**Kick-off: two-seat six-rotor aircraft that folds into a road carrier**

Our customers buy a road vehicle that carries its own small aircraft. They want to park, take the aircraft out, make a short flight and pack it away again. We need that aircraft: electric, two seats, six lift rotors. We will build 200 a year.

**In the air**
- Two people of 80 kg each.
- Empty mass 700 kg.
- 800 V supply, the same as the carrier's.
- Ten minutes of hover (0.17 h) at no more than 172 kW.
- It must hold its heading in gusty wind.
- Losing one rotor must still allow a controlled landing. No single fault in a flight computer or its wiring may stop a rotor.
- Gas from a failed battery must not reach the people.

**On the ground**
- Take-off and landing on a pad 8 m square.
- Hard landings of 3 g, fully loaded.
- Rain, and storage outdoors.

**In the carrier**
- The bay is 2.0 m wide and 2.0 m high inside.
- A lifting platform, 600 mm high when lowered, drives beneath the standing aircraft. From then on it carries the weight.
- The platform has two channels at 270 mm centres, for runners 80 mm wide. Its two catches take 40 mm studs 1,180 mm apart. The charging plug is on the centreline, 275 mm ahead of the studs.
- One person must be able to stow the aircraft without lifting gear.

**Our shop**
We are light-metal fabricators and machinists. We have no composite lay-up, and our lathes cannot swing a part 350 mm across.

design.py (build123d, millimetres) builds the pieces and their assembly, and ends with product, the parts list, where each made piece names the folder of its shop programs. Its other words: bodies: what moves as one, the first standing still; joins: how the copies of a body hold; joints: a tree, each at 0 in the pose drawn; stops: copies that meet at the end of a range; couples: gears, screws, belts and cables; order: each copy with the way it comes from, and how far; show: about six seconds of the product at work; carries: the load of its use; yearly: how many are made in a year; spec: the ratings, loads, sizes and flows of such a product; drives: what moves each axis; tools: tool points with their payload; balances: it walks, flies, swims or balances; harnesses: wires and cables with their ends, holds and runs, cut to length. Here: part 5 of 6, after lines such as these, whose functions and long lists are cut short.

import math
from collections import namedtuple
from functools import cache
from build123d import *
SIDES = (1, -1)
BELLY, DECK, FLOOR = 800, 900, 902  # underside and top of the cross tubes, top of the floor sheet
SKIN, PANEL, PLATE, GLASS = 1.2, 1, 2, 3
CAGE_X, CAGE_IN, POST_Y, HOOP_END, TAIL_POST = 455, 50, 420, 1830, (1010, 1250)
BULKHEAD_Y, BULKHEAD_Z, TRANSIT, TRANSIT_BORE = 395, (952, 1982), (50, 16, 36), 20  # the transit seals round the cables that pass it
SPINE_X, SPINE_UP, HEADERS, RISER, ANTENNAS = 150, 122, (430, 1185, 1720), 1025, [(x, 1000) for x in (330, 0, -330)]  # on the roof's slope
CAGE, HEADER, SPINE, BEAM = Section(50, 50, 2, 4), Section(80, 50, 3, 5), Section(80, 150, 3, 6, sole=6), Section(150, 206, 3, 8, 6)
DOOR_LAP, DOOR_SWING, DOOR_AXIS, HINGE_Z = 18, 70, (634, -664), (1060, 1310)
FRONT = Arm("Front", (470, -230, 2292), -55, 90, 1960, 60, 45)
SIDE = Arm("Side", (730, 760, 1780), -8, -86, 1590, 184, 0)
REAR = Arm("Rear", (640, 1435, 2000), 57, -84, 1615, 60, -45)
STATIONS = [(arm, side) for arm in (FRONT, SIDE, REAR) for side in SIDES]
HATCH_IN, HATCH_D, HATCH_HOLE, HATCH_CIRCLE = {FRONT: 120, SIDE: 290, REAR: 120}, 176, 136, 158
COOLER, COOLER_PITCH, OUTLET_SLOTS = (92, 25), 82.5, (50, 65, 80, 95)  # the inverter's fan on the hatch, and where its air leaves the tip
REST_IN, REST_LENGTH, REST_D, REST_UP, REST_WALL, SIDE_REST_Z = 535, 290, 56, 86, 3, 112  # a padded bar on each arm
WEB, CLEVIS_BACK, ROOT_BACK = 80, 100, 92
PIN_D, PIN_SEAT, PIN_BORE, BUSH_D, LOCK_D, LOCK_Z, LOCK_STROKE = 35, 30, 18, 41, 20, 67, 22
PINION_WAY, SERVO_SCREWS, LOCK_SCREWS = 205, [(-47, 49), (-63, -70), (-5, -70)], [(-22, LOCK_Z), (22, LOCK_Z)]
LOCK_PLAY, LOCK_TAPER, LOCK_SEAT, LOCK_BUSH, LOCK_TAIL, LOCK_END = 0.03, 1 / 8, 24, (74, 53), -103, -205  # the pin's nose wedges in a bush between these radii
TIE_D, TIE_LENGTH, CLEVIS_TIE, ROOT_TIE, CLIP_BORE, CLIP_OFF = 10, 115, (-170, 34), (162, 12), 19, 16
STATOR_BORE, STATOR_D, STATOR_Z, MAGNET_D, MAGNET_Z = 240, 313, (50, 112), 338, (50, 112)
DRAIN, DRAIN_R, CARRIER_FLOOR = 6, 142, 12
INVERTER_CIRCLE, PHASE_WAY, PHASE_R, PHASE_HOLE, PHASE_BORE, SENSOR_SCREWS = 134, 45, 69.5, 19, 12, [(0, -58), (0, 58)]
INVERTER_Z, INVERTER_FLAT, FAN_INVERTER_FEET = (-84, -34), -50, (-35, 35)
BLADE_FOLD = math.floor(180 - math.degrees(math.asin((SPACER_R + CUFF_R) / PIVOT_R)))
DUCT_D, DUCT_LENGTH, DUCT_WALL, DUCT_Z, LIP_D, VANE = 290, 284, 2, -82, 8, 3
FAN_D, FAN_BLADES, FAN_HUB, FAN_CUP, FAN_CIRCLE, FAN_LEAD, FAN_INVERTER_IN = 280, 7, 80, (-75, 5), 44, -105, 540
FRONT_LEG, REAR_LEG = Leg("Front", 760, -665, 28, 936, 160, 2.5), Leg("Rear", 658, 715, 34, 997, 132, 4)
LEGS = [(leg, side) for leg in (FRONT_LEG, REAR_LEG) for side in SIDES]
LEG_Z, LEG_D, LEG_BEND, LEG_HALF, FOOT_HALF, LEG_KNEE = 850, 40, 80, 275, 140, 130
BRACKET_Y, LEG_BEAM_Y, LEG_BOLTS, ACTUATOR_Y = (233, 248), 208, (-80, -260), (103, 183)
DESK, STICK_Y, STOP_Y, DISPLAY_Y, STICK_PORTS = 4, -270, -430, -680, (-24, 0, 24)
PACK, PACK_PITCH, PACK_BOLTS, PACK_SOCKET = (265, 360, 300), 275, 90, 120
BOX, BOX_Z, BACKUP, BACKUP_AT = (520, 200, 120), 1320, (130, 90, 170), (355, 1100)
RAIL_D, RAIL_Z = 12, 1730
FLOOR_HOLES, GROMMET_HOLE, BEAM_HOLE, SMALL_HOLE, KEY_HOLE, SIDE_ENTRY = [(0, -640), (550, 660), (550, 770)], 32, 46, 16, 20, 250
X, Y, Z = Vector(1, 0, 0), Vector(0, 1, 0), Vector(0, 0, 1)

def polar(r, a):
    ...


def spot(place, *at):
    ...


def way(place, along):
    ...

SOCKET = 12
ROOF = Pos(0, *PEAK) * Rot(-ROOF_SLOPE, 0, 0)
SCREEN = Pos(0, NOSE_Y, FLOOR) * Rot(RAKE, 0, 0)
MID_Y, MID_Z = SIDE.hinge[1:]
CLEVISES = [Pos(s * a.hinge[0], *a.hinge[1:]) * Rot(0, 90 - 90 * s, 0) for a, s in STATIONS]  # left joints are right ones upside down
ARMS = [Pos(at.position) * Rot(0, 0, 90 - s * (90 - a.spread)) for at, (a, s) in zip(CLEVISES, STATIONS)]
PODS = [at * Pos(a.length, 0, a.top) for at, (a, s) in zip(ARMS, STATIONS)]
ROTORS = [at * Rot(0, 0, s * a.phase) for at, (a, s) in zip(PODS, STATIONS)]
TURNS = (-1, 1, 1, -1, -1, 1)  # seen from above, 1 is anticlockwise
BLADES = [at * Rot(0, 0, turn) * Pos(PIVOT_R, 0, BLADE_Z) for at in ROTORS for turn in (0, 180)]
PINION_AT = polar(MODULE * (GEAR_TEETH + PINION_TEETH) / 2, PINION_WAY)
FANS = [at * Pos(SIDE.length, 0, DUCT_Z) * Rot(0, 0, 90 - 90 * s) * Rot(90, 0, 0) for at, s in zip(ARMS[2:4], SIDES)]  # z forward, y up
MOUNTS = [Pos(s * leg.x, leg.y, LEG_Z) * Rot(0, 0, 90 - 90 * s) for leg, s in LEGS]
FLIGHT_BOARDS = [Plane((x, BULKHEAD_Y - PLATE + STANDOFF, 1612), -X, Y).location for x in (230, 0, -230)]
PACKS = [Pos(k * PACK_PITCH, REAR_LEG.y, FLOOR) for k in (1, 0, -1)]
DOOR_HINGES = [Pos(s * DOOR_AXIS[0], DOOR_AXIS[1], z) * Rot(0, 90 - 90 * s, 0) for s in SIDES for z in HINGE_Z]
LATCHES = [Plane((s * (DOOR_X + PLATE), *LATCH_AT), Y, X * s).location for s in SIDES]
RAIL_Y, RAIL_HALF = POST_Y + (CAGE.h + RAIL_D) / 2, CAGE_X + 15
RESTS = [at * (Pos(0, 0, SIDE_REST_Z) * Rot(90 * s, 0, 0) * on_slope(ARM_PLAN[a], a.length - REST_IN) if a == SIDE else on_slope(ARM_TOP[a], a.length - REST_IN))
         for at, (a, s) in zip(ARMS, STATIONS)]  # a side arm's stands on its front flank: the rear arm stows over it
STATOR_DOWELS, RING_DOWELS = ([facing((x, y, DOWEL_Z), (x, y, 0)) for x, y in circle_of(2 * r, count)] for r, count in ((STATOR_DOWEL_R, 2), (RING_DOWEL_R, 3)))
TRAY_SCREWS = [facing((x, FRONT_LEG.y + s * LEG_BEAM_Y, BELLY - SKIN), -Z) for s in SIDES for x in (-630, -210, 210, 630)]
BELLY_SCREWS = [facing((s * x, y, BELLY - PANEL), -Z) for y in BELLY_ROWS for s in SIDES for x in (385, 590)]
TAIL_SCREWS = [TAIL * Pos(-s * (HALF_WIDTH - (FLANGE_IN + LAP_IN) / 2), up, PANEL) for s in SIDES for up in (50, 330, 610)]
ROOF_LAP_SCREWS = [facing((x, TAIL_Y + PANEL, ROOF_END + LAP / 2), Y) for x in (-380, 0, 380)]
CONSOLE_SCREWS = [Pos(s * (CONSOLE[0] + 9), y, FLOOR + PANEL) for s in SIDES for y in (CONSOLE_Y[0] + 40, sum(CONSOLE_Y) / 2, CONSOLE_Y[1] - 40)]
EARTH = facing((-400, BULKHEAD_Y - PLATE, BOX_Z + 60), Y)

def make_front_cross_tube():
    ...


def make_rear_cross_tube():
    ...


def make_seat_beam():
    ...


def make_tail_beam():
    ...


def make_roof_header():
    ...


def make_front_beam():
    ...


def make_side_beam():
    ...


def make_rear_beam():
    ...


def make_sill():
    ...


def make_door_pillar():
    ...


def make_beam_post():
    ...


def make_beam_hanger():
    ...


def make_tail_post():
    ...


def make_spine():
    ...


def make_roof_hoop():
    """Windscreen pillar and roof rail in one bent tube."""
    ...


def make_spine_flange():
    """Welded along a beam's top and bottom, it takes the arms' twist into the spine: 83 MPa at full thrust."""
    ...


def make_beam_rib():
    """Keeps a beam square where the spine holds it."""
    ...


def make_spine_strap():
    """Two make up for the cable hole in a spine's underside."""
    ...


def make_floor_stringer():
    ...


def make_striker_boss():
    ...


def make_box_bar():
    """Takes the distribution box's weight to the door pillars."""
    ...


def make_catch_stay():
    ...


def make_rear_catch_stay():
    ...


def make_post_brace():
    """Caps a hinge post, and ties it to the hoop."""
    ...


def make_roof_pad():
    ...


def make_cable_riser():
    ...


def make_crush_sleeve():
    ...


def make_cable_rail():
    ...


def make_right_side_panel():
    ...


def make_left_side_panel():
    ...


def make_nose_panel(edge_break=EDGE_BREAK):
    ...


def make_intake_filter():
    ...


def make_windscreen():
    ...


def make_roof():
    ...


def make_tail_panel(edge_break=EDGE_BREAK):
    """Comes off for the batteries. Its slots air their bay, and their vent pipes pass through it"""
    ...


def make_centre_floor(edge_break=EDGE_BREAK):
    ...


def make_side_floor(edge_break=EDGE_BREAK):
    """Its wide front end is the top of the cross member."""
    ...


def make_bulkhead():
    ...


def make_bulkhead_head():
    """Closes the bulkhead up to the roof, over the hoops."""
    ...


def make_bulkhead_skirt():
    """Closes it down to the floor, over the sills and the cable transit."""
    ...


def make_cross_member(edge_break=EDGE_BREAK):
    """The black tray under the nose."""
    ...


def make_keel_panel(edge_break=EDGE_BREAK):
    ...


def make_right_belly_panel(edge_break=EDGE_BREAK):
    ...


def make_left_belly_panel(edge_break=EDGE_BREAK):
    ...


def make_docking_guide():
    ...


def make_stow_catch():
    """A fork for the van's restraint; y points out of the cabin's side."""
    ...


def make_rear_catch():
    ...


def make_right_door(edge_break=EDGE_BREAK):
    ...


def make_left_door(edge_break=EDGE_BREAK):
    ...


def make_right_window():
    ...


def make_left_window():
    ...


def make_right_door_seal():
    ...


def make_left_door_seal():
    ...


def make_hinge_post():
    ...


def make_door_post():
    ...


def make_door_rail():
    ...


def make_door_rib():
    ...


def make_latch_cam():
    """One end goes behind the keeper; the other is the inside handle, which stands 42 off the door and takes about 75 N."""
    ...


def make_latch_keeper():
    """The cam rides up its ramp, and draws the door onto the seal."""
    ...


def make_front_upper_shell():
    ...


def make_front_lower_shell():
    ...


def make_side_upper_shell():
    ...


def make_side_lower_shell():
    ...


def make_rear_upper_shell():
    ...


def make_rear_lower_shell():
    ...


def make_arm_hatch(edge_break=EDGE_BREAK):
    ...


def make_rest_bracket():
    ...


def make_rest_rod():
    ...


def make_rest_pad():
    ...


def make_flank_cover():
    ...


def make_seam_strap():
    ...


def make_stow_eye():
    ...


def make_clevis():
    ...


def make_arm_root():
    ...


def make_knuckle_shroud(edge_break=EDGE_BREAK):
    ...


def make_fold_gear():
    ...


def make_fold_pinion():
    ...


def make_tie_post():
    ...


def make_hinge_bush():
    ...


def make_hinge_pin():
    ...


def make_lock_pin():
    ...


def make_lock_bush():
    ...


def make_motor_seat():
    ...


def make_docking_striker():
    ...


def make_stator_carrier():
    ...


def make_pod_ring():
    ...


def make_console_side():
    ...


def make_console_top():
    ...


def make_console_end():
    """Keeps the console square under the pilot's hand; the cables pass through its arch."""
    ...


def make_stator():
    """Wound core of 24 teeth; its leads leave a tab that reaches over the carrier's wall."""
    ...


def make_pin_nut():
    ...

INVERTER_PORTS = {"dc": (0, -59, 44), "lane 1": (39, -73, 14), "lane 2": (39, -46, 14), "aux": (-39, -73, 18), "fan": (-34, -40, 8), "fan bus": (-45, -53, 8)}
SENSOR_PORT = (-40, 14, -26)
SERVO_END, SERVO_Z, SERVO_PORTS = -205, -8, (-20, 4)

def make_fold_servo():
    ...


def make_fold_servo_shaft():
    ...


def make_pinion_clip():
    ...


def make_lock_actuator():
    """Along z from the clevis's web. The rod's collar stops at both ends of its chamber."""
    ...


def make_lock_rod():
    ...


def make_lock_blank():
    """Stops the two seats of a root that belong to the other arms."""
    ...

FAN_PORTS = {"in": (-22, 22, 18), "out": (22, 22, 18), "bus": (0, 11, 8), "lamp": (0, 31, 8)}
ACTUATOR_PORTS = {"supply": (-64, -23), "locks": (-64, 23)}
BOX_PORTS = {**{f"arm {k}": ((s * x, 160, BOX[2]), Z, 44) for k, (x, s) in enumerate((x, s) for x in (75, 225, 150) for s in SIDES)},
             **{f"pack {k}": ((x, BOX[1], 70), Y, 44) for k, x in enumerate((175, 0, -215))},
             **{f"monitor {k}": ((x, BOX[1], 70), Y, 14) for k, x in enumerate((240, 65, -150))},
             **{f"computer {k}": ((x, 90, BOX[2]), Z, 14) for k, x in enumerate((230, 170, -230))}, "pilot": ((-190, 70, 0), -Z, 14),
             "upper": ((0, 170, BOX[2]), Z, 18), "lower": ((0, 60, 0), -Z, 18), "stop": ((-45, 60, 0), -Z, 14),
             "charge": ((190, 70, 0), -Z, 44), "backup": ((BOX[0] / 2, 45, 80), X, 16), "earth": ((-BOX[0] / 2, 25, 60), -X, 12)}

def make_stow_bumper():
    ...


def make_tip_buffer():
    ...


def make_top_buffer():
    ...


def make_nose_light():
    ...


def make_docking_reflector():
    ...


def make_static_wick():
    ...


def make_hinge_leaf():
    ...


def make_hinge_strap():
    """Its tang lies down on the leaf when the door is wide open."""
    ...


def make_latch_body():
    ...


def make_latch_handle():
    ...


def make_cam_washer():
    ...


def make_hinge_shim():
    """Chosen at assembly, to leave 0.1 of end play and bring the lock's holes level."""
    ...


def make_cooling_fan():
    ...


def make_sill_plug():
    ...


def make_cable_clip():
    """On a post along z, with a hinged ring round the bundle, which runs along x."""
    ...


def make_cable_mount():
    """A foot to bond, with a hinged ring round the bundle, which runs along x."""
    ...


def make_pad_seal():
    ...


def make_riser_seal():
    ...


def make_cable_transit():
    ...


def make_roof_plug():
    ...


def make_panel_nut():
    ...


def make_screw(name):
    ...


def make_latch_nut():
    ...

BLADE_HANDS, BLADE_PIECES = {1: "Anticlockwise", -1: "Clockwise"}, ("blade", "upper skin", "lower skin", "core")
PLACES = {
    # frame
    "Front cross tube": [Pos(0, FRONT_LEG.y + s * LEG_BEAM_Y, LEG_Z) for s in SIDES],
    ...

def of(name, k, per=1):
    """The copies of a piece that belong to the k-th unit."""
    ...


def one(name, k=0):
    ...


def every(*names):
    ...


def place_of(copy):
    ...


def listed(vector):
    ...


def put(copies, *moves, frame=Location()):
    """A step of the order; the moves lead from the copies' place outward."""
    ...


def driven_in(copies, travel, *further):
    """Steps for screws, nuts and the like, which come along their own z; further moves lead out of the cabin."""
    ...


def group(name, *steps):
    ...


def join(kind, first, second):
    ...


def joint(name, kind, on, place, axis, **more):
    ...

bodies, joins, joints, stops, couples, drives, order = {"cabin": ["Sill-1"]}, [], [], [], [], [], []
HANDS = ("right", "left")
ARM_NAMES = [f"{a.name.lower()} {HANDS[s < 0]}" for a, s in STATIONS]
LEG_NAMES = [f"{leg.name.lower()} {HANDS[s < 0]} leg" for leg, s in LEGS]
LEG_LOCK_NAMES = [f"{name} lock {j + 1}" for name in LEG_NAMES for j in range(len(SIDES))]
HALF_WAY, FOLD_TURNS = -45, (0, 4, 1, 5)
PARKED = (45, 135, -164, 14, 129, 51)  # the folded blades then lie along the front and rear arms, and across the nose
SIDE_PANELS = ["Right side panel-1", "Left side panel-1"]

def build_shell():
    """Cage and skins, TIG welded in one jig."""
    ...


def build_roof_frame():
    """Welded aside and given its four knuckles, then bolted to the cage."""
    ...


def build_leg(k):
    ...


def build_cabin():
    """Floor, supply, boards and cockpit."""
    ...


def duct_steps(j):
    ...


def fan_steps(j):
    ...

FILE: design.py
def build_arm(k):
    (arm, side), name = STATIONS[k], f"{ARM_NAMES[k]} arm"
    upper, lower = one(f"{arm.name} upper shell", k % 2), one(f"{arm.name} lower shell", k % 2)
    seat, bracket, rod, pad, mount = (one(piece, k) for piece in ("Motor seat", "Rest bracket", "Rest rod", "Rest pad", "Cable mount"))
    eyes = [] if arm == SIDE else of("Stow eye", k % 2 + k // 2)
    nuts = PANEL_NUTS["hatches"][3 * k:3 * k + 3]
    buffer, plates = one("Top buffer", k - 2) if arm == SIDE else one("Tip buffer", k % 2 + k // 2), [one("Flank cover", k), one("Seam strap", k)] * (arm == FRONT)
    join("glue", [buffer, *plates], [upper if arm == SIDE else lower] + [upper] * len(plates))
    bodies[name] += [upper, lower, seat, bracket, rod, pad, mount, buffer, *plates, *eyes, *nuts, *of("Tongue screw", k, 8), one("Arm hatch", k), *of("Hatch screw", k, 3), one("Cooling fan", k), *of("Cooler screw", k, 4)]
    join("crimp", nuts, lower)
    join("weld", upper, [lower, bracket])
    join("weld", eyes, [lower if arm == FRONT else upper])
    join("glue", [upper, upper, upper, lower, rod, rod], [mount, seat, one("Arm root", k), one("Arm root", k), bracket, pad])
    steps = [put(upper), put(seat, Z * -200), *(duct_steps(k - 2) if arm == SIDE else []), put(lower, (-200, 0, -100), frame=ARMS[k]), *driven_in([bracket], 150),
             *(put(eye, Y * 100, frame=place_of(eye)) for eye in eyes), put(mount, Z * -35, X * REST_IN, Z * 300, frame=ARMS[k]),
             *driven_in([pad, buffer, *plates], 100), *driven_in(nuts, 20), put(rod, X * -320, frame=RESTS[k]), *(fan_steps(k - 2) if arm == SIDE else [])]
    order.extend([group(name, *steps), put(f"@{name}", X * 300, frame=ARMS[k]), *driven_in(of("Tongue screw", k, 8), 20)])


def build_motor(k):
    name = ARM_NAMES[k]
    arm, rotor = f"{name} arm", f"{name} rotor"
    carrier, shaft, bell = (one(piece, k) for piece in ("Stator carrier", "Rotor shaft", "Motor bell"))
    inner, outer = of("Bearing inner ring", k, 2), of("Bearing outer ring", k, 2)
    bodies[arm] += [one(piece, k) for piece in ("Pod ring", "Stator carrier", "Stator", "Bearing spacer", "Bearing circlip", "Shaft seal", "Phase grommet", "Inverter", "Angle sensor")]
    dowels = of("Motor dowel", k, len(STATOR_DOWELS)), every("Motor dowel")[len(PODS) * len(STATOR_DOWELS):][3 * k:3 * k + 3]
    bodies[arm] += outer + dowels[0] + of("Motor screw", k, 8) + of("Inverter screw", k, 3) + of("Sensor screw", k, 2)
    bodies[rotor] = [one(piece, k) for piece in ("Rotor shaft", "Inner spacer", "Seal sleeve", "Motor bell", "Magnet ring", "Tab washer", "Shaft nut", "Magnet holder", "Sensor magnet")] + inner + dowels[1]
    join("press", carrier, outer + dowels[0] + [one("Shaft seal", k)])
    join("press", bell, dowels[1])
    join("press", shaft, inner + [bell])
    join("snap", one("Bearing circlip", k), carrier)  # closed with pliers and let go in its groove
    join("glue", [carrier, bell, shaft, one("Sensor magnet", k)], [one(piece, k) for piece in ("Stator", "Magnet ring", "Magnet holder", "Magnet holder")])
    joint(rotor, "hinge", arm, ROTORS[k], Z)
    drives.append({"joint": rotor, "by": [one("Stator", k), one("Magnet ring", k)], "rated": 240, "peak": 340, "speed": 1980 * 6})
    order.extend([
        group(f"{name} motor", put(carrier), put(one("Phase grommet", k), Z * -50), *driven_in(dowels[0], 20), put(one("Stator", k), Z * 90), put([outer[1], inner[1]], Z * -130), put([one("Bearing spacer", k), one("Inner spacer", k)], Z * -110), put([outer[0], inner[0]], Z * -70),
              put(one("Bearing circlip", k), Z * -50), put(one("Shaft seal", k), Z * 40), put(one("Seal sleeve", k), Z * 40),
              group(f"{name} bell", put(bell), put(one("Magnet ring", k), Z * -80), *driven_in(dowels[1], 20), put(shaft, Z * 180), put(one("Magnet holder", k), Z * -20), put(one("Sensor magnet", k), Z * -20)), put(f"@{name} bell", Z * 160),
              put(one("Tab washer", k), Z * -50), put(one("Shaft nut", k), Z * -50), put(one("Angle sensor", k), Z * -20), put(of("Sensor screw", k, 2), Z * -20), put(one("Inverter", k), Z * -40), put(of("Inverter screw", k, 3), Z * -120)),
        put(one("Pod ring", k), Z * 150), put(f"@{name} motor", Z * 300), put(of("Motor screw", k, 8), Z * 250)])


def build_rotor(k):
    """Returns the steps that close the hub, once its blades' friction is set and their nuts are pinned."""
    name, rotor = ARM_NAMES[k], f"{ARM_NAMES[k]} rotor"
    blades, uppers, lowers, cores = (of(f"{BLADE_HANDS[TURNS[k]]} {piece}", k // 2, 2) for piece in BLADE_PIECES)
    split_pins, trim = of("Split pin", k, 2), [one("Trim weight", k), one("Trim screw", k)]
    plates, washers, bushes, bolts, nuts = of("Hub plate", k, 2), of("Friction washer", k, 4), of("Blade bush", k, 2), of("Blade bolt", k, 2), of("Blade nut", k, 2)
    cap = one("Side hub cap", k - 2) if STATIONS[k][0] == SIDE else one("Hub cap", k % 2 + k // 2)
    bodies[rotor] += [*plates, *washers, *bolts, *nuts, *split_pins, *trim, *of("Hub screw", k, 8), one("Hub spacer", k), one("Cap post", k), cap, one("Cap screw", k)]
    join("glue", one("Cap post", k), one("Rotor shaft", k))
    join("glue", (uppers + lowers) * 2, blades * 2 + cores * 2)
    join("press", blades, bushes)
    join("glue", one("Cap screw", k), one("Cap post", k))  # thread locker
    for j, copy in enumerate(blades):
        hinge, fold = f"{name} blade {j + 1}", BLADE_FOLD  # folded by hand against the friction that its nut sets
        bodies[hinge] = [copy, uppers[j], lowers[j], cores[j], bushes[j]]
        order.append(group(hinge, put(copy), put(uppers[j], Z * 80), put(lowers[j], Z * -80), put(cores[j]) | {"in_place": "poured"}, put(bushes[j], Z * 80)))
        joint(hinge, "hinge", rotor, BLADES[2 * k + j], Z, range=[-fold, fold], holds_by=[washers[2 * j], copy])
        stops.extend({"joint": hinge, "at": s * fold, "between": [copy, one("Hub spacer", k)]} for s in SIDES)
    order.extend([
        group(rotor, put(plates[0]), put(bolts, Z * -80), put([one("Hub spacer", k), *washers[::2]], Z * 80), *(put(f"@{name} blade {j}", Z * 100) for j in (1, 2)), put(washers[1::2], Z * 60), put(plates[1], Z * 60), put(nuts, Z * 40)),
        put(f"@{rotor}", Z * 150), put([*of("Hub screw", k, 8), one("Cap post", k)], Z * 100)])
    return [put(cap, Z * 100), put(one("Cap screw", k), Z * 30), *(put(copy, Z * 150) for copy in trim)]


def build_door(k):
    s, hand = SIDES[k], HANDS[k]
    door, latch = f"{hand} door", f"{hand} latch"
    skin, window, seal = (f"{hand.title()} {piece}-1" for piece in ("door", "window", "door seal"))
    frame = [one(piece, k) for piece in ("Door post", "Door rail", "Door rib")]
    leaves, straps, lock = of("Hinge leaf", k, 2), of("Hinge strap", k, 2), [one("Latch body", k), one("Latch handle", k)]
    bodies[door] = [skin, window, seal, *frame, *straps, *of("Hinge screw", k + 2, 4), lock[0], one("Latch nut", k), one("Stow bumper", k)]
    bodies[latch] = [lock[1], one("Latch cam", k), one("Cam washer", k), one("Cam screw", k)]
    join("weld", skin, frame)
    join("glue", skin, [window, seal, one("Stow bumper", k)])
    joint(door, "hinge", "cabin", DOOR_HINGES[2 * k], -Z, range=[0, DOOR_SWING], after={latch: 90}, holds_by=[leaves[0], straps[0]])
    joint(latch, "hinge", door, LATCHES[k], Z * s, range=[0, 90], holds_by=lock)
    stops.append({"joint": door, "at": DOOR_SWING, "between": [straps[0], leaves[0]]})
    order.extend([
        group(door, put(skin), *(put(copy, X * -100 * s) for copy in (*frame, seal)), put([window, one("Stow bumper", k)], X * 100 * s), put(lock, X * 50 * s),
              put(one("Latch nut", k), X * -100 * s), *(put(list(pair), X * 50 * s) for pair in zip(leaves, straps)), *driven_in(of("Hinge screw", k + 2, 4), 30)),
        put(f"@{door}", X * 300 * s), *driven_in(of("Hinge screw", k, 4), 30),
        *(put(one(piece, k), X * -off * s, Y * -700, X * -250 * s, Y * -1200) for piece, off in (("Latch cam", 35), ("Cam washer", 45), ("Cam screw", 45)))])


def close_up():
    join("glue", "Windscreen-1", SIDE_PANELS + ["Roof-1", "Nose panel-1"])  # the bead of flexible adhesive under it and the windows is left undrawn
    for k, name in enumerate(ARM_NAMES):
        order.extend([group(f"{name} hatch", put(one("Arm hatch", k)), put(one("Cooling fan", k), Z * 40), *driven_in(of("Cooler screw", k, 4), 20)), put(f"@{name} hatch", Z * -60)])
    order.extend([
        put("Windscreen-1", Z * 300, frame=SCREEN), put("Tail panel-1", Y * 600), *driven_in(PANEL_SCREWS["tail"], 20),
        put(["Right belly panel-1", "Left belly panel-1"], Z * -200), *driven_in(PANEL_SCREWS["belly"], 20), put(every("Docking striker"), Z * -50), put(every("Hatch screw"), Z * -30)])


def by_panel(piece):
    copies = iter(every(piece))
    panels = {"tray": TRAY_SCREWS, "belly": BELLY_SCREWS, "tail": TAIL_SCREWS + ROOF_LAP_SCREWS, "console": CONSOLE_SCREWS}
    return {name: [next(copies) for _ in screws] for name, screws in panels.items()} | {"hatches": list(copies)}


PANEL_SCREWS, PANEL_NUTS = by_panel("Panel screw"), by_panel("Panel nut")
build_shell()
for index in range(len(LEGS)):
    build_leg(index)
build_roof_frame()
for index in range(len(STATIONS)):
    build_arm(index)
    build_motor(index)
build_cabin()
for index in range(len(SIDES)):
    build_door(index)
close_up()
capping = [step for index in range(len(STATIONS)) for step in build_rotor(index)]
order.extend([put(every("Split pin")) | {"in_place": "opened"}, *capping])

# ---------------------------------------------------------------- wiring
# 800 V, 215 A in hover with two aboard: three battery modules, 72 A each, to the distribution box. Each feeds one pair of opposite
#   inverters (33 to 40 A; 80 A with a rotor out, 95 A peak) by fused outlets and screened cables. Each inverter drives its motor's
#   phases and reads its angle sensor; a side inverter passes 6 A on to its fan inverter. The charge inlet (80 A) is dead until its
#   pilot contact closes the box's charge contactor. No plug or cable holds both 800 V and a signal, and each 800 V plug bridges an
#   interlock in its socket. Both poles float: an earth core ties each case to the box, which watches the insulation and is bonded
#   to the frame at a stud of its own.
# 28 V, 2 x 600 W from the box's converters, buffered by the backup battery, by a fused outlet to each board.
#   Flight: each of three computers has its own feed, stick channel and receiver, and links to the other two and to the box. Each
#   inverter takes supply and a bus from two computers, on isolated inputs, and runs on either. A bus joins one computer to one pair of
#   opposite inverters, which end it. No one fuse, plug, bus or computer stops a rotor.
#   Utilities, on a slow bus of their own: the upper fold controller feeds six fold servos (3.6 A, two at a time) and the beacon; the
#   lower one four leg actuators (2.2 A), display, altimeter, camera and nose light. Servos and leg actuators pass supply and bus on to
#   their locks. Brakes, encoders and end switches are served by the drives inside these units.
# The guarded stop button is wired through the box, with no software or sensor in its way. One changeover contact for each battery
#   opens that battery's contactors, which a cut cable alone does not; the fourth drops the relay of the drives on both fold
#   controllers. The box's crash switch does the same.
# Every CAN and RS-485 pair has a TVS array at its socket. A computer's feed is its only Mini-Fit plug, so it fits no signal socket.

harnesses = []
CUT_LIST = {
    "front right arm": [225, 235, 1150, 155, 190, 340, 1305, 255, 155, 250, 210, 135, 210, 245, 280],
    "front right cooling": [160],
    "front right lock": [170],
    "front right phases": [152],
    "front right sensor": [55],
    "front left arm": [225, 235, 1150, 155, 190, 360, 1305, 255, 155, 125, 210, 215, 210],
    "front left cooling": [160],
    "front left lock": [170],
    "front left phases": [152],
    "front left sensor": [55],
    "side right arm": [225, 285, 405, 130, 210, 385, 935, 245, 155, 535, 210, 105, 210],
    "side right cooling": [465],
    "side right lock": [170],
    "side right phases": [152],
    "side right sensor": [55],
    "side left arm": [225, 285, 405, 130, 210, 385, 935, 245, 155, 110, 210, 560, 210],
    "side left cooling": [465],
    "side left lock": [170],
    "side left phases": [152],
    "side left sensor": [55],
    "rear right arm": [220, 250, 1390, 150, 230, 385, 950, 250, 155, 175, 210, 460, 210],
    "rear right cooling": [155],
    "rear right lock": [170],
    "rear right phases": [152],
    "rear right sensor": [55],
    "rear left arm": [220, 250, 1390, 150, 230, 385, 950, 250, 155, 440, 210, 195, 210],
    "rear left cooling": [155],
    "rear left lock": [170],
    "rear left phases": [152],
    "rear left sensor": [55],
    "right fan supply": [360],
    "right fan bus": [420],
    "right fan": [620],
    "right lamp": [590],
    "left fan supply": [360],
    "left fan bus": [420],
    "left fan": [635],
    "left lamp": [590],
    "front right leg locks": [200, 175],
    "front left leg locks": [200, 175],
    "rear right leg locks": [200, 175],
    "rear left leg locks": [200, 175],
    "pack 1": [220],
    "pack 1 monitor": [290],
    "pack 2": [185],
    "pack 2 monitor": [265],
    "pack 3": [200],
    "pack 3 monitor": [275],
    "computer 1": [200],
    "receiver 1": [100, 305],
    "link 1": [115],
    "computer 2": [285],
    "receiver 2": [100, 270],
    "link 2": [115],
    "computer 3": [200],
    "receiver 3": [110, 305],
    "link 3": [100, 240, 240, 105],
    "upper feed": [165],
    "backup": [110],
    "charge": [685, 695],
    "pilot": [1110, 200],
    "earth": [125],
    "forward floor": [220, 285, 440, 440, 340, 290, 320, 375, 405, 215, 760, 240, 760],
    "aft floor": [395, 410, 295, 390, 595, 535, 300, 475, 725, 450, 495, 425, 275, 230, 930, 255, 1055],
}
BUS = (("+28V", "brown"), ("GND", "blue"), ("CANH", "white"), ("CANL", "black"))
MOTOR_CABLE, PACK_CABLE = "1x10 screened silicone robot cable", "1x10 screened silicone cable"
FIXED, FEEDER, FLEXING, LANE = "4x0.25 screened cable", "4x0.5 screened cable", "4x0.5 screened robot cable", "4x0.25 screened robot cable"  # each of two twisted pairs


def end(copy, by, at, out, depth=SOCKET, row=None, **more):
    """A socket or lead of a unit, given in the unit's own frame."""
    place = place_of(copy)
    return {"on": copy, "by": by, "at": listed(spot(place, Vector(at) + out * depth)), "out": listed(way(place, out)), **({"row": listed(way(place, row))} if row else {}), **more}


def box_end(port, by):
    return end("Distribution box-1", by, *BOX_PORTS[port][:2], keyed=f"coding ring and label: {port}", after="Distribution box-1")


def board_end(copy, number):
    return {"board": copy, "ref": f"J{number}", "keyed": "label and length", "after": copy}


def clipped(clip):
    return {"by": clip, **breakout((0, -CLIP_OFF, 0), X, place_of(clip))}


def laced(copy, at, along):
    return {"by": "tape", "on": copy, **breakout(at, along)}  # lacing tape, on a bonded mount where there is no rail


def breakout(at, along, place=Location()):
    return {"at": listed(spot(place, at)), "along": listed(way(place, along))}


def bus(start, to, amps, supply="+28V", kind=FIXED, data="CAN"):
    nets = [supply, "GND", f"{data}H", f"{data}L"]
    return {"kind": kind, "from": start, "to": to, "cores": [[net, str(k + 1), str(k + 1), BUS[k][1], amps if k < 2 else 0.05] for k, net in enumerate(nets)]}


def lamp_cable(start, to, supply):
    return {"kind": "2x0.25 cable", "from": start, "to": to, "cores": bus(start, to, 0.1, supply)["cores"][:2]}


def power(start, to, amps, kind, abreast=1):
    """Both poles, each on so many cables and contacts."""
    return [{"kind": kind, "from": start, "to": to, "cores": [[net, str(k + 1), str(k + 1), "orange", amps / abreast]]} for k, net in enumerate(("+800V", "HV return") * abreast)]


def earth(start, to, pin, size="6 mm2"):
    return [["PE", f"{start}.{pin}", f"{to}.{pin}", f"{size} green-yellow silicone"]]


def pair(start, to, amps, size, nets, colours):
    return [[net, f"{start}.{k + 1}", f"{to}.{k + 1}", f"{size} {colours[k]} silicone", amps] for k, net in enumerate(nets)]


def phases(start, to, amps, size):
    return pair(start, to, amps, size, "UVW", ("brown", "black", "grey"))


def harness(name, after, ends, runs, holds=None, wires=(), cables=(), cover=None):
    """Runs list ends, holds and points; the free lengths come from CUT_LIST, in turn."""
    lengths, laid = iter(CUT_LIST.get(name, ())), []
    for run in runs:
        via = []
        for item in run[:-1]:
            via += [item, next(lengths, 0)] if isinstance(item, str) else [listed(item)]
        laid.append({"via": via + [run[-1]], **({"cover": cover} if cover else {})})
    harnesses.append({"name": name, "after": after, "ends": ends, "holds": holds or {}, "runs": laid, "wires": list(wires), "cables": list(cables)})


def wire_arm(k):
    (arm, s), name, clevis, pod = STATIONS[k], ARM_NAMES[k], CLEVISES[k], PODS[k]
    inverter, servo, x = one("Inverter", k), one("Fold servo", k), s * {FRONT: 110, SIDE: SIDE_ENTRY, REAR: 170}[arm]
    opposite_pair = min(k, len(STATIONS) - 1 - k)
    port = lambda kind, by: end(inverter, by, (INVERTER_FLAT, *INVERTER_PORTS[kind][:2]), -X, fitted_in_place=True)
    servo_port = lambda j, **more: end(servo, "M12 4", (SERVO_END, PINION_AT[1], SERVO_PORTS[j]), -X, **more)
    ends = {"box": box_end(f"arm {k}", "M40 3"), "controller": board_end("Fold controller-1", k + 2),
            "servo": servo_port(0, keyed="socket, where the lock has pins"), "dc": port("dc", "M40 3")}
    holds = {"rail": laced("Cable rail-1", (x, RAIL_Y + 14, RAIL_Z), Z), "clevis": clipped(one("Cable clip", k)),
             "root": clipped(one("Cable clip", k + 6)), "tip": breakout((-300, 10, -62), X, pod),
             "shell": clipped(one("Cable mount", k))}
    if arm == SIDE:
        holds["beam"], lead = breakout((x + s * 110, MID_Y, MID_Z), X * s), [(x, MID_Y - BEAM.w / 2, MID_Z)]
    else:
        ahead = Y * (-1 if arm == FRONT else 1)
        middle = Vector(s * SPINE_X, *arm.hinge[1:])
        holds["beam"] = breakout(middle - ahead * 85, ahead) if arm == FRONT else breakout(middle + X * 100 * s, X * s)
        lead = [spot(ROOF, Vector(s * SPINE_X, RISER, up) + ahead * on) for on, up in ((4, -25), (0, 30), (4, 70), (150, SPINE_UP))] + [middle - ahead * 200, middle - ahead * (BEAM.w / 2)] * (arm == REAR)
    inside = [(s * (SPINE_X + 5), FRONT.hinge[1] + 55, FRONT.hinge[2])] * (arm == FRONT)
    runs = [["box", "rail"], ["controller", "rail"], ["rail", *lead, "beam"], ["beam", *inside, "servo"], ["beam", *inside, "clevis"],
            ["clevis", "root"], ["root", "shell", "tip"], ["tip", "dc"]]
    cables = power("box", "dc", 40, MOTOR_CABLE) + [bus("controller", "servo", 3.6, f"OUT{k + 2}", FLEXING)]
    for j in range(2):
        computer, lane, outlet = f"computer {j + 1}", f"lane {j + 1}", 2 + j if s > 0 else 5 - j
        ends |= {computer: board_end(one("Flight computer", (opposite_pair + j) % len(FLIGHT_BOARDS)), outlet), lane: port(lane, "M12 4") | {"keyed": "AB"[j] + " coding"}}
        runs += [[computer, "rail"], ["tip", lane]]
        cables.append(bus(computer, lane, 0.75, f"OUT{outlet}", LANE, f"CAN{j + 1}"))
    if k == 0:
        ends |= {"lamp": board_end("Fold controller-1", 8), "beacon": end("Beacon-1", "lead", (0, 0, 0), -Z)}
        runs += [["lamp", "rail"], ["beam", (70, FRONT.hinge[1] + 10, FRONT.hinge[2] + 20), "beacon"]]
        cables.append(lamp_cable("lamp", "beacon", "OUT8"))
    harness(f"{name} arm", every("Lock nut")[-1] if arm == SIDE else "Cable riser-1", ends, runs, holds, earth("box", "dc", 3), cables, "braid")
    harness(f"{name} cooling", one("Cooling fan", k), {"fan": end(one("Cooling fan", k), "lead", (-COOLER[0] / 2, 25, -COOLER[1] / 2), -X, 0, Y, pitch=2), "inverter": port("fan", "M8 3")},
            [["fan", spot(pod, -HATCH_IN[arm] - 65, -40, -70), "inverter"]], wires=pair("inverter", "fan", 0.35, "AWG24", ("+28V", "GND"), ("red", "black")), cover="twisted")
    harness(f"{name} lock", one("Servo screw", len(SERVO_SCREWS) * k), {"servo": servo_port(1), "lock": lock_lead(k)},
            [["lock", spot(clevis, -295, -20, 38), "servo"]], cables=[bus("servo", "lock", 0.6)])
    along = Vector(*polar(1, PHASE_WAY + 90))
    harness(f"{name} phases", inverter, {"stator": end(one("Stator", k), "lead", (*polar(86, PHASE_WAY), STATOR_Z[1] + 1), -Z, 0, along, pitch=7),
                                         "inverter": end(inverter, "screw", (*polar(PHASE_R - 2, PHASE_WAY), INVERTER_Z[1]), Z, 0, along, pitch=7)},
            [["stator", spot(pod, *polar(PHASE_R, PHASE_WAY), CARRIER_FLOOR + 12), "inverter"]], wires=phases("inverter", "stator", 40, "6 mm2"), cover="shrink")
    signals = (("+3V3", "red"), ("GND", "black"), ("CS", "white"), ("SCK", "yellow"), ("MISO", "green"), ("MOSI", "blue"))
    harness(f"{name} sensor", one("Angle sensor", k), {"sensor": board_end(one("Angle sensor", k), 1), "inverter": end(inverter, "JST GH 6", SENSOR_PORT, -Y, 0, X, after=inverter)}, [["sensor", "inverter"]],
            wires=[[net, f"sensor.{j + 1}", f"inverter.{j + 1}", f"AWG28 {colour} PTFE", 0.02] for j, (net, colour) in enumerate(signals)], cover="twisted")


def wire_fan(j):
    s, hand, arm, inverter = SIDES[j], HANDS[j], ARMS[2 + j] * Pos(SIDE.length, 0, 0), one("Fan inverter", j)
    outlet = lambda kind, by: end(one("Inverter", 2 + j), by, (INVERTER_FLAT, *INVERTER_PORTS[kind][:2]), -X)
    port = lambda kind, by, **more: end(inverter, by, (48, *FAN_PORTS[kind][:2]), X, **more)
    cores = lambda nets, amps: [[net, str(k + 1), str(k + 1), ("brown", "black", "grey")[k], amps] for k, net in enumerate(nets)] + [["PE", str(len(nets) + 1), str(len(nets) + 1), "green-yellow"]]
    harness(f"{hand} fan supply", inverter, {"outlet": outlet("aux", "M17 3"), "in": port("in", "M17 3")}, [["outlet", "in"]],  # with 1000 V inserts
            cables=[{"kind": "3x0.75 screened orange cable", "from": "outlet", "to": "in", "cores": cores(("+800V", "HV return"), 6)}])
    harness(f"{hand} fan bus", inverter, {"outlet": outlet("fan bus", "M8 4"), "in": port("bus", "M8 4")}, [["outlet", "in"]], cables=[bus("outlet", "in", 0.3)])
    harness(f"{hand} fan", inverter, {"out": port("out", "M17 4", fitted_in_place=True), "motor": end(one("Fan motor", j), "lead", (0, 35, -80), Y, 0, X, pitch=3)},
            [["out", spot(arm, -300, 25 + 20 * s, 20), spot(arm, -110, 95 * s, 105), spot(FANS[j], 0, DUCT_D / 2 + 15, FAN_LEAD), spot(FANS[j], 0, DUCT_D / 2 - 10, FAN_LEAD), "motor"]],
            wires=phases("out", "motor", 7, "1 mm2") + earth("out", "motor", 4, "1 mm2"), cover="orange braid")
    harness(f"{hand} lamp", inverter, {"out": port("lamp", "M8 3"), "lamp": end(one("Navigation light", j), "M8 3", (0, 0, -8), -Z, 0, fitted_in_place=True)},
            [["out", spot(arm, -300, 0, 50), spot(arm, -120, 0, 70), spot(arm, 0, 0, 75), "lamp"]], cables=[lamp_cable("out", "lamp", "+28V")])


def feed(controller):
    """The wires from the box to a fold controller."""
    cores = (("+28V", "AWG16 red", 6), ("+28V", "AWG16 red", 6), ("CANH", "AWG22 white", 0.05), ("STOP", "AWG22 yellow", 0.05), ("GND", "AWG16 black", 6), ("GND", "AWG16 black", 6), ("CANL", "AWG22 blue", 0.05))
    return [[net, f"box.{k + 1}", f"{controller}.{k + 1}", wire, amps] for k, (net, wire, amps) in enumerate(cores)]


def wire_bay():
    box = "Distribution box-1"
    for k, pack in enumerate(every("Battery module")):
        top = lambda x, by: end(pack, by, (x, PACK_SOCKET, PACK[2] + 4), Z)
        harness(f"pack {k + 1}", box, {"pack": top(0, "M40 5"), "box": box_end(f"pack {k}", "M40 5")}, [["pack", "box"]],
                wires=earth("pack", "box", 5), cables=power("pack", "box", 72, PACK_CABLE, 2), cover="orange braid")
        harness(f"pack {k + 1} monitor", box, {"pack": top(65, "M12 4"), "box": box_end(f"monitor {k}", "M12 4")}, [["pack", "box"]], cables=[bus("box", "pack", 0.5)])
    computers = every("Flight computer")
    for k, (computer, (x, along)) in enumerate(zip(computers, ANTENNAS)):
        harness(f"computer {k + 1}", box, {"box": box_end(f"computer {k}", "M12 4"), "computer": board_end(computer, 1)}, [["box", "computer"]], cables=[bus("box", "computer", 3.3, kind=FEEDER, data="LINK1")])
        harness(f"receiver {k + 1}", box, {"computer": board_end(computer, 7), "receiver": end(one("GNSS antenna", k), "M12 4", (0, 0, 0), -Z)},
                [["computer", "rail", "receiver"]], {"rail": laced("Cable rail-1", (0.64 * x, RAIL_Y + 9, RAIL_Z), Z)}, cables=[bus("computer", "receiver", 0.05, "OUT7", data="CAN3")])
        back = {f"hold {j + 1}": laced("Bulkhead-1", (u, BULKHEAD_Y + 3, RAIL_Z - 40), X) for j, u in enumerate((-230, 0, 230)) if computer == computers[-1]}
        harness(f"link {k + 1}", box, {"this": board_end(computer, 9), "next": board_end(computers[(k + 1) % len(computers)], 8)}, [["this", *back, "next"]], back,
                [[net, f"this.{j + 2}", f"next.{j + 2}", f"AWG24 {BUS[j + 1][1]}", 0.05] for j, net in enumerate(("GND", "LINK3H>LINK2H", "LINK3L>LINK2L"))], cover="twisted")
    harness("upper feed", box, {"box": box_end("upper", "M17 8"), "controller": board_end("Fold controller-1", 1)}, [["box", "controller"]], wires=feed("controller"), cover="braid")
    harness("backup", box, {"battery": end("Backup battery-1", "M12 power 2", (25, 45, BACKUP[2]), Z), "box": box_end("backup", "M12 power 2")}, [["battery", "box"]],
            wires=pair("battery", "box", 14, "2.5 mm2", ("+28V", "GND"), ("red", "black")), cover="braid")
    hole, post = FLOOR_HOLES[2], CAGE_X + CAGE.w / 2 + 11
    harness("charge", "Charge inlet-1", {"inlet": end("Charge inlet-1", "M40 5", (28, 0, 50), X, fitted_in_place=True), "box": box_end("charge", "M40 5")},
            [["inlet", (320, 722, 822), (500, 716, 820), (*hole, 865), (*hole, 915), "post", (post, 670, 1130), (470, 560, 1100), (330, 470, 1050), "box"]],
            {"post": {"tie": "Beam post-1", **breakout((post, MID_Y, 1040), Z)}}, earth("inlet", "box", 5), power("inlet", "box", 80, PACK_CABLE, 2), "orange braid")
    x, y = FLOOR_HOLES[1]
    harness("pilot", "Charge inlet-1", {"inlet": end("Charge inlet-1", "M12 4", (-28, 0, 50), -X), "box": box_end("pilot", "M12 4")},
            [["inlet", (-320, 722, 822), (-500, 712, 820), (-x, y, 865), (-x, y, 915), (-520, 560, 1060), (-400, 470, 1100), "bulkhead", "box"]],
            {"bulkhead": laced("Bulkhead-1", (-260, BULKHEAD_Y + 4, 1130), X)}, cables=[bus("inlet", "box", 0.05, "PILOT")])
    stud = {"on": "Earth stud-1", "by": "ring M6", "at": listed(spot(EARTH, 0, 0, PLATE)), "out": listed(X), "row": listed(Y)}
    harness("earth", box, {"box": box_end("earth", "lead"), "stud": stud}, [["box", "stud"]], wires=earth("box", "stud", 1))


def leg_port(k, kind):
    x, z = ACTUATOR_PORTS[kind]
    return end(one("Leg actuator", k), "M12 4", (x, ACTUATOR_Y[0], z), -Y, keyed="pins for the supply, a socket for the locks")


def lock_lead(k):
    return end(one("Lock actuator", k), "lead", (0, 0, -LOCK_END - CLEVIS_BACK), Z, 0)


def wire_leg(k):
    """The two locks' leads are moulded into one plug."""
    locks = {f"lock {j + 1}": lock_lead(len(STATIONS) + 2 * k + j) for j in range(len(SIDES))}
    harness(f"{LEG_NAMES[k]} locks", f"@{LEG_LOCK_NAMES[2 * k + 1]}", {"actuator": leg_port(k, "locks"), **locks},
            [["lock 1", spot(MOUNTS[k], -118, -8, 20), "actuator"], ["lock 2", "actuator"]], cables=[bus("actuator", lock, 0.6) for lock in locks])


def wire_floor():
    """The lower fold controller lies in the console; its cables pass through the bulkhead's transit and through the floor."""
    controller, up = "Fold controller-2", FLOOR + 11
    ends = {"box": box_end("lower", "M17 8"), "loop": box_end("stop", "M12 12"), "feed": board_end(controller, 1), "stop": end("Stop button-1", "M12 12", (0, 0, -40), -Z, 0),
            "light": end("Nose light-1", "M8 3", (0, 0, 0), -Z, fitted_in_place=True), "display": end("Display-1", "M12 4", (0, 0, 0), -Z),
            "altimeter": end("Radar altimeter-1", "lead", (-22.5, 0, -40), -X, 0), "camera": end("Landing camera-1", "lead", (22.5, 0, -40), X, 0)}
    holds = {key: laced("Centre floor-1", (0, y, up), Y) for key, y in (("aft", 110), ("fore", -500))} | {"below": breakout((*FLOOR_HOLES[0], DECK - 10), Z)}
    holds |= {"bay": {"by": "Cable transit-1", **breakout((0, 0, TRANSIT[2] / 2), Y, place_of("Cable transit-1"))}}
    holds |= {key: laced("Bulkhead-1", (-340, BULKHEAD_Y + 7, z), Z) for key, z in (("low", 1230), ("high", 1500))}
    runs = [["box", "bay"], ["loop", "bay"], ["bay", "aft"], ["fore", (0, -590, 965), (*FLOOR_HOLES[0], 925), "below"], ["feed", (-10, -100, 1010), "aft"],
            ["stop", (15, -330, 1000), (20, -100, 985), "aft"], ["fore", (0, -600, 990), "display"], ["below", "altimeter"], ["below", "camera"],
            ["below", (0, FRONT_LEG.y - 100, LEG_Z), (0, FRONT_LEG.y - LEG_BEAM_Y, LEG_Z), "light"], ["bay", (-120, 465, 1000), "low", (-340, 445, BOX_Z + 60), "high"]]
    contacts = [f"BATTERY {k + 1} {pole}" for k in range(len(PACKS)) for pole in ("COMMON", "RUN", "TRIP")] + ["DRIVES COMMON", "DRIVES RUN"]
    colours = ("brown", "blue", "white", "green", "pink", "yellow", "black", "grey", "red", "violet", "orange")
    cables = [{"kind": "12x0.25 cable", "from": "loop", "to": "stop", "cores": [[net, str(k + 1), str(k + 1), colours[k], 0.4] for k, net in enumerate(contacts)]}]
    for k, y in enumerate(STICK_PORTS):
        stick, computer = f"stick {k + 1}", f"computer {k + 1}"
        ends |= {stick: end("Control stick-1", "M8 4", (0, y, 0), -Z, keyed="label"), computer: board_end(one("Flight computer", k), 6)}
        runs += [[stick, (20, -100, 1000), "aft"], ["high", (-320, 450, 1570), (FLIGHT_BOARDS[k].position.X - 40, 470, 1630), computer]]
        cables.append(bus(computer, stick, 0.05, "OUT6", data="CAN3"))
    for unit_name, number, amps in (("light", 8, 0.1), ("display", 11, 0.9), ("altimeter", 9, 0.1), ("camera", 10, 0.15)):
        ends[f"to {unit_name}"] = board_end(controller, number)
        runs.append([f"to {unit_name}", "fore"])
        cables.append(lamp_cable("to light", "light", "OUT8") if unit_name == "light" else bus(f"to {unit_name}", unit_name, amps, f"OUT{number}"))
    for k, ((leg, s), number) in enumerate(zip(LEGS, (4, 6, 5, 7))):
        name = LEG_NAMES[k]
        ends |= {name: leg_port(k, "supply"), f"to {name}": board_end(controller, number)}
        cables.append(bus(f"to {name}", name, 2.2, f"OUT{number}", FEEDER))
        if leg == FRONT_LEG:
            runs += [[f"to {name}", "fore"], ["below", (s * 200, leg.y - 5, 840), (s * 500, leg.y - 5, LEG_Z), name]]
        else:
            x, y = FLOOR_HOLES[1 + (s < 0)]
            runs += [[f"to {name}", "aft"], ["bay", (s * 90, 465, 915), (s * 340, 465, 930), (s * CAGE_X, 475, 965), (s * x, 560, 965), (s * x, y - 40, 955), (s * x, y, FLOOR), name]]
    for name, own in (("forward floor", ("fore", "below")), ("aft floor", ("aft", "bay", "low", "high"))):
        laid = [run for run in runs if run[0] in own or run[-1] in own]
        met = {run[k] for run in laid for k in (0, -1)}
        harness(name, "Cable transit-1", {key: ends[key] for key in ends if key in met}, laid, {key: holds[key] for key in own}, feed("feed") * ("feed" in met), [c for c in cables if c["to"] in met], "braid")


for index in range(len(STATIONS)):
    wire_arm(index)
for index in range(len(SIDES)):
    wire_fan(index)
for index in range(len(LEGS)):
    wire_leg(index)
wire_bay()
wire_floor()

# ---------------------------------------------------------------- show

def on_all(part, values):
    return {f"{name} {part}": value for name, value in zip(ARM_NAMES, values)}


def stowed(*arms):
    return {f"{ARM_NAMES[k]} arm": STATIONS[k][0].stowed - STATIONS[k][0].spread for k in arms}


SPIN = 1800
show = [
    {"move": on_all("rotor", [SPIN * turn for turn in TURNS]) | {"right fan": 2 * SPIN, "left fan": -2 * SPIN}, "seconds": 2.2, "steady": True},
    {"move": on_all("rotor", [SPIN * turn + park for turn, park in zip(TURNS, PARKED)]) | on_all("lock", [LOCK_STROKE] * 6), "seconds": 0.6},
    {"move": on_all("blade 1", [90] * 6) | on_all("blade 2", [-90] * 6), "seconds": 0.6},
    {"move": dict.fromkeys(stowed(2, 3), HALF_WAY), "seconds": 0.4},
    {"move": stowed(FOLD_TURNS[0]), "seconds": 0.6},
    {"move": stowed(*FOLD_TURNS[1:3]), "seconds": 0.6},
    {"move": stowed(FOLD_TURNS[3]) | dict.fromkeys(LEG_LOCK_NAMES, LOCK_STROKE), "seconds": 0.6},
    {"move": dict.fromkeys(LEG_NAMES[:2], FRONT_LEG.travel), "seconds": 0.6},
    {"move": stowed(3), "seconds": 0.3},
    {"move": stowed(2), "seconds": 0.3},
    {"move": dict.fromkeys(LEG_NAMES[2:], REAR_LEG.travel), "seconds": 0.6},
]

if __name__ == "__main__":
    assembly = Compound(children=[
        *[at * make_front_cross_tube() for at in PLACES["Front cross tube"]],  # Front cross tube
        *[at * make_rear_cross_tube() for at in PLACES["Rear cross tube"]],  # Rear cross tube
        *[at * make_seat_beam() for at in PLACES["Seat beam"]],  # Seat beam
        *[at * make_tail_beam() for at in PLACES["Tail beam"]],  # Tail beam
        *[at * make_sill() for at in PLACES["Sill"]],  # Sill
        *[at * make_door_pillar() for at in PLACES["Door pillar"]],  # Door pillar
        *[at * make_beam_post() for at in PLACES["Beam post"]],  # Beam post
        *[at * make_beam_hanger() for at in PLACES["Beam hanger"]],  # Beam hanger
        *[at * make_tail_post() for at in PLACES["Tail post"]],  # Tail post
        *[at * make_spine() for at in PLACES["Spine"]],  # Spine
        *[at * make_roof_hoop() for at in PLACES["Roof hoop"]],  # Roof hoop
        *[at * make_roof_header() for at in PLACES["Roof header"]],  # Roof header
        *[at * make_front_beam() for at in PLACES["Front beam"]],  # Front beam
        *[at * make_side_beam() for at in PLACES["Side beam"]],  # Side beam
        *[at * make_rear_beam() for at in PLACES["Rear beam"]],  # Rear beam
        *[at * make_spine_flange() for at in PLACES["Spine flange"]],  # Spine flange
        *[at * make_beam_rib() for at in PLACES["Beam rib"]],  # Beam rib
        *[at * make_spine_strap() for at in PLACES["Spine strap"]],  # Spine strap
        *[at * make_floor_stringer() for at in PLACES["Floor stringer"]],  # Floor stringer
        *[at * make_striker_boss() for at in PLACES["Striker boss"]],  # Striker boss
        *[at * make_box_bar() for at in PLACES["Box bar"]],  # Box bar
        *[at * make_catch_stay() for at in PLACES["Catch stay"]],  # Catch stay
        *[at * make_rear_catch_stay() for at in PLACES["Rear catch stay"]],  # Rear catch stay
        *[at * make_post_brace() for at in PLACES["Post brace"]],  # Post brace
        *[at * make_sill_plug() for at in PLACES["Sill plug"]],  # Sill plug
        *[at * make_roof_pad() for at in PLACES["Roof pad"]],  # Roof pad
        *[at * make_screw("Roof bolt") for at in PLACES["Roof bolt"]],  # Roof bolt
        *[at * make_cable_riser() for at in PLACES["Cable riser"]],  # Cable riser
        *[at * make_crush_sleeve() for at in PLACES["Crush sleeve"]],  # Crush sleeve
        *[at * make_cable_rail() for at in PLACES["Cable rail"]],  # Cable rail
        *[at * make_hinge_post() for at in PLACES["Hinge post"]],  # Hinge post
        *[at * make_right_side_panel() for at in PLACES["Right side panel"]],  # Right side panel
        *[at * make_left_side_panel() for at in PLACES["Left side panel"]],  # Left side panel
        *[at * make_roof() for at in PLACES["Roof"]],  # Roof
        *[at * make_windscreen() for at in PLACES["Windscreen"]],  # Windscreen

        *[at * make_tail_panel() for at in PLACES["Tail panel"]],  # Tail panel
        *[at * make_centre_floor() for at in PLACES["Centre floor"]],  # Centre floor
        *[at * make_bulkhead() for at in PLACES["Bulkhead"]],  # Bulkhead
        *[at * make_bulkhead_head() for at in PLACES["Bulkhead head"]],  # Bulkhead head
        *[at * make_bulkhead_skirt() for at in PLACES["Bulkhead skirt"]],  # Bulkhead skirt
        *[at * make_cross_member() for at in PLACES["Cross member"]],  # Cross member
        *[at * make_keel_panel() for at in PLACES["Keel panel"]],  # Keel panel
        *[at * make_right_belly_panel() for at in PLACES["Right belly panel"]],  # Right belly panel
        *[at * make_left_belly_panel() for at in PLACES["Left belly panel"]],  # Left belly panel
        *[at * make_console_top() for at in PLACES["Console top"]],  # Console top
        *[at * make_console_side() for at in PLACES["Console side"]],  # Console side
        *[at * make_console_end() for at in PLACES["Console end"]],  # Console end
        *[at * make_side_floor() for at in PLACES["Side floor"]],  # Side floor
        *[at * make_nose_panel() for at in PLACES["Nose panel"]],  # Nose panel
        *[at * make_intake_filter() for at in PLACES["Intake filter"]],  # Intake filter
        *[at * make_docking_guide() for at in PLACES["Docking guide"]],  # Docking guide
        *[at * make_docking_striker() for at in PLACES["Docking striker"]],  # Docking striker
        *[at * make_roof_plug() for at in PLACES["Roof plug"]],  # Roof plug
        *[at * make_pad_seal() for at in PLACES["Pad seal"]],  # Pad seal
        *[at * make_riser_seal() for at in PLACES["Riser seal"]],  # Riser seal
        *[at * make_cable_transit() for at in PLACES["Cable transit"]],  # Cable transit
        *[at * make_nose_light() for at in PLACES["Nose light"]],  # Nose light
        *[at * make_docking_reflector() for at in PLACES["Docking reflector"]],  # Docking reflector
        *[at * make_static_wick() for at in PLACES["Static wick"]],  # Static wick
        *[at * make_stow_catch() for at in PLACES["Stow catch"]],  # Stow catch
        *[at * make_rear_catch() for at in PLACES["Rear catch"]],  # Rear catch
        *[at * make_screw("Panel screw") for at in PLACES["Panel screw"]],  # Panel screw
        *[at * make_panel_nut() for at in PLACES["Panel nut"]],  # Panel nut
        *[at * make_right_door() for at in PLACES["Right door"]],  # Right door
        *[at * make_left_door() for at in PLACES["Left door"]],  # Left door
        *[at * make_right_window() for at in PLACES["Right window"]],  # Right window
        *[at * make_left_window() for at in PLACES["Left window"]],  # Left window
        *[at * make_right_door_seal() for at in PLACES["Right door seal"]],  # Right door seal
        *[at * make_left_door_seal() for at in PLACES["Left door seal"]],  # Left door seal
        *[at * make_door_post() for at in PLACES["Door post"]],  # Door post
        *[at * make_door_rail() for at in PLACES["Door rail"]],  # Door rail
        *[at * make_door_rib() for at in PLACES["Door rib"]],  # Door rib
        *[at * make_hinge_leaf() for at in PLACES["Hinge leaf"]],  # Hinge leaf
        *[at * make_hinge_strap() for at in PLACES["Hinge strap"]],  # Hinge strap
        *[at * make_screw("Hinge screw") for at in PLACES["Hinge screw"]],  # Hinge screw
        *[at * make_latch_body() for at in PLACES["Latch body"]],  # Latch body
        *[at * make_latch_handle() for at in PLACES["Latch handle"]],  # Latch handle
        *[at * make_latch_cam() for at in PLACES["Latch cam"]],  # Latch cam
        *[at * make_latch_nut() for at in PLACES["Latch nut"]],  # Latch nut
        *[at * make_cam_washer() for at in PLACES["Cam washer"]],  # Cam washer
        *[at * make_screw("Cam screw") for at in PLACES["Cam screw"]],  # Cam screw
        *[at * make_latch_keeper() for at in PLACES["Latch keeper"]],  # Latch keeper
        *[at * make_stow_bumper() for at in PLACES["Stow bumper"]],  # Stow bumper
        *[at * make_clevis() for at in PLACES["Clevis"]],  # Clevis
        *[at * make_knuckle_shroud() for at in PLACES["Knuckle shroud"]],  # Knuckle shroud
        *[at * make_fold_servo() for at in PLACES["Fold servo"]],  # Fold servo
        *[at * make_arm_root() for at in PLACES["Arm root"]],  # Arm root
        *[at * make_hinge_bush() for at in PLACES["Hinge bush"]],  # Hinge bush
        *[at * make_hinge_pin() for at in PLACES["Hinge pin"]],  # Hinge pin
        *[at * make_hinge_shim() for at in PLACES["Hinge shim"]],  # Hinge shim
        *[at * make_pin_nut() for at in PLACES["Pin nut"]],  # Pin nut
        *[at * make_fold_gear() for at in PLACES["Fold gear"]],  # Fold gear
        *[at * make_screw("Gear screw") for at in PLACES["Gear screw"]],  # Gear screw
        *[at * make_fold_pinion() for at in PLACES["Fold pinion"]],  # Fold pinion
        *[at * make_fold_servo_shaft() for at in PLACES["Fold servo shaft"]],  # Fold servo shaft
        *[at * make_pinion_clip() for at in PLACES["Pinion clip"]],  # Pinion clip
        *[at * make_screw("Servo screw") for at in PLACES["Servo screw"]],  # Servo screw
        *[at * make_lock_pin() for at in PLACES["Lock pin"]],  # Lock pin
        *[at * make_lock_bush() for at in PLACES["Lock bush"]],  # Lock bush
        *[at * make_lock_blank() for at in PLACES["Lock blank"]],  # Lock blank
        *[at * make_lock_actuator() for at in PLACES["Lock actuator"]],  # Lock actuator
        *[at * make_lock_rod() for at in PLACES["Lock rod"]],  # Lock rod
        *[at * make_screw("Lock screw") for at in PLACES["Lock screw"]],  # Lock screw
        *[at * make_screw("Shroud screw") for at in PLACES["Shroud screw"]],  # Shroud screw
        *[at * make_tie_post() for at in PLACES["Tie post"]],  # Tie post
        *[at * make_cable_clip() for at in PLACES["Cable clip"]],  # Cable clip
        *[at * make_screw("Beam screw") for at in PLACES["Beam screw"]],  # Beam screw
        *[at * make_screw("Tongue screw") for at in PLACES["Tongue screw"]],  # Tongue screw
        *[at * make_front_upper_shell() for at in PLACES["Front upper shell"]],  # Front upper shell
        *[at * make_front_lower_shell() for at in PLACES["Front lower shell"]],  # Front lower shell
        *[at * make_side_upper_shell() for at in PLACES["Side upper shell"]],  # Side upper shell
        *[at * make_side_lower_shell() for at in PLACES["Side lower shell"]],  # Side lower shell
        *[at * make_rear_upper_shell() for at in PLACES["Rear upper shell"]],  # Rear upper shell
        *[at * make_rear_lower_shell() for at in PLACES["Rear lower shell"]],  # Rear lower shell
        *[at * make_cable_mount() for at in PLACES["Cable mount"]],  # Cable mount
        *[at * make_arm_hatch() for at in PLACES["Arm hatch"]],  # Arm hatch
        *[at * make_screw("Hatch screw") for at in PLACES["Hatch screw"]],  # Hatch screw
        *[at * make_cooling_fan() for at in PLACES["Cooling fan"]],  # Cooling fan
        *[at * make_screw("Cooler screw") for at in PLACES["Cooler screw"]],  # Cooler screw
        *[at * make_rest_bracket() for at in PLACES["Rest bracket"]],  # Rest bracket
        *[at * make_rest_rod() for at in PLACES["Rest rod"]],  # Rest rod
        *[at * make_rest_pad() for at in PLACES["Rest pad"]],  # Rest pad
        *[at * make_stow_eye() for at in PLACES["Stow eye"]],  # Stow eye
        *[at * make_flank_cover() for at in PLACES["Flank cover"]],  # Flank cover
        *[at * make_seam_strap() for at in PLACES["Seam strap"]],  # Seam strap
        *[at * make_tip_buffer() for at in PLACES["Tip buffer"]],  # Tip buffer
        *[at * make_top_buffer() for at in PLACES["Top buffer"]],  # Top buffer
        *[at * make_motor_seat() for at in PLACES["Motor seat"]],  # Motor seat
        *[at * make_pod_ring() for at in PLACES["Pod ring"]],  # Pod ring
        *[at * make_stator_carrier() for at in PLACES["Stator carrier"]],  # Stator carrier
        *[at * make_stator() for at in PLACES["Stator"]],  # Stator
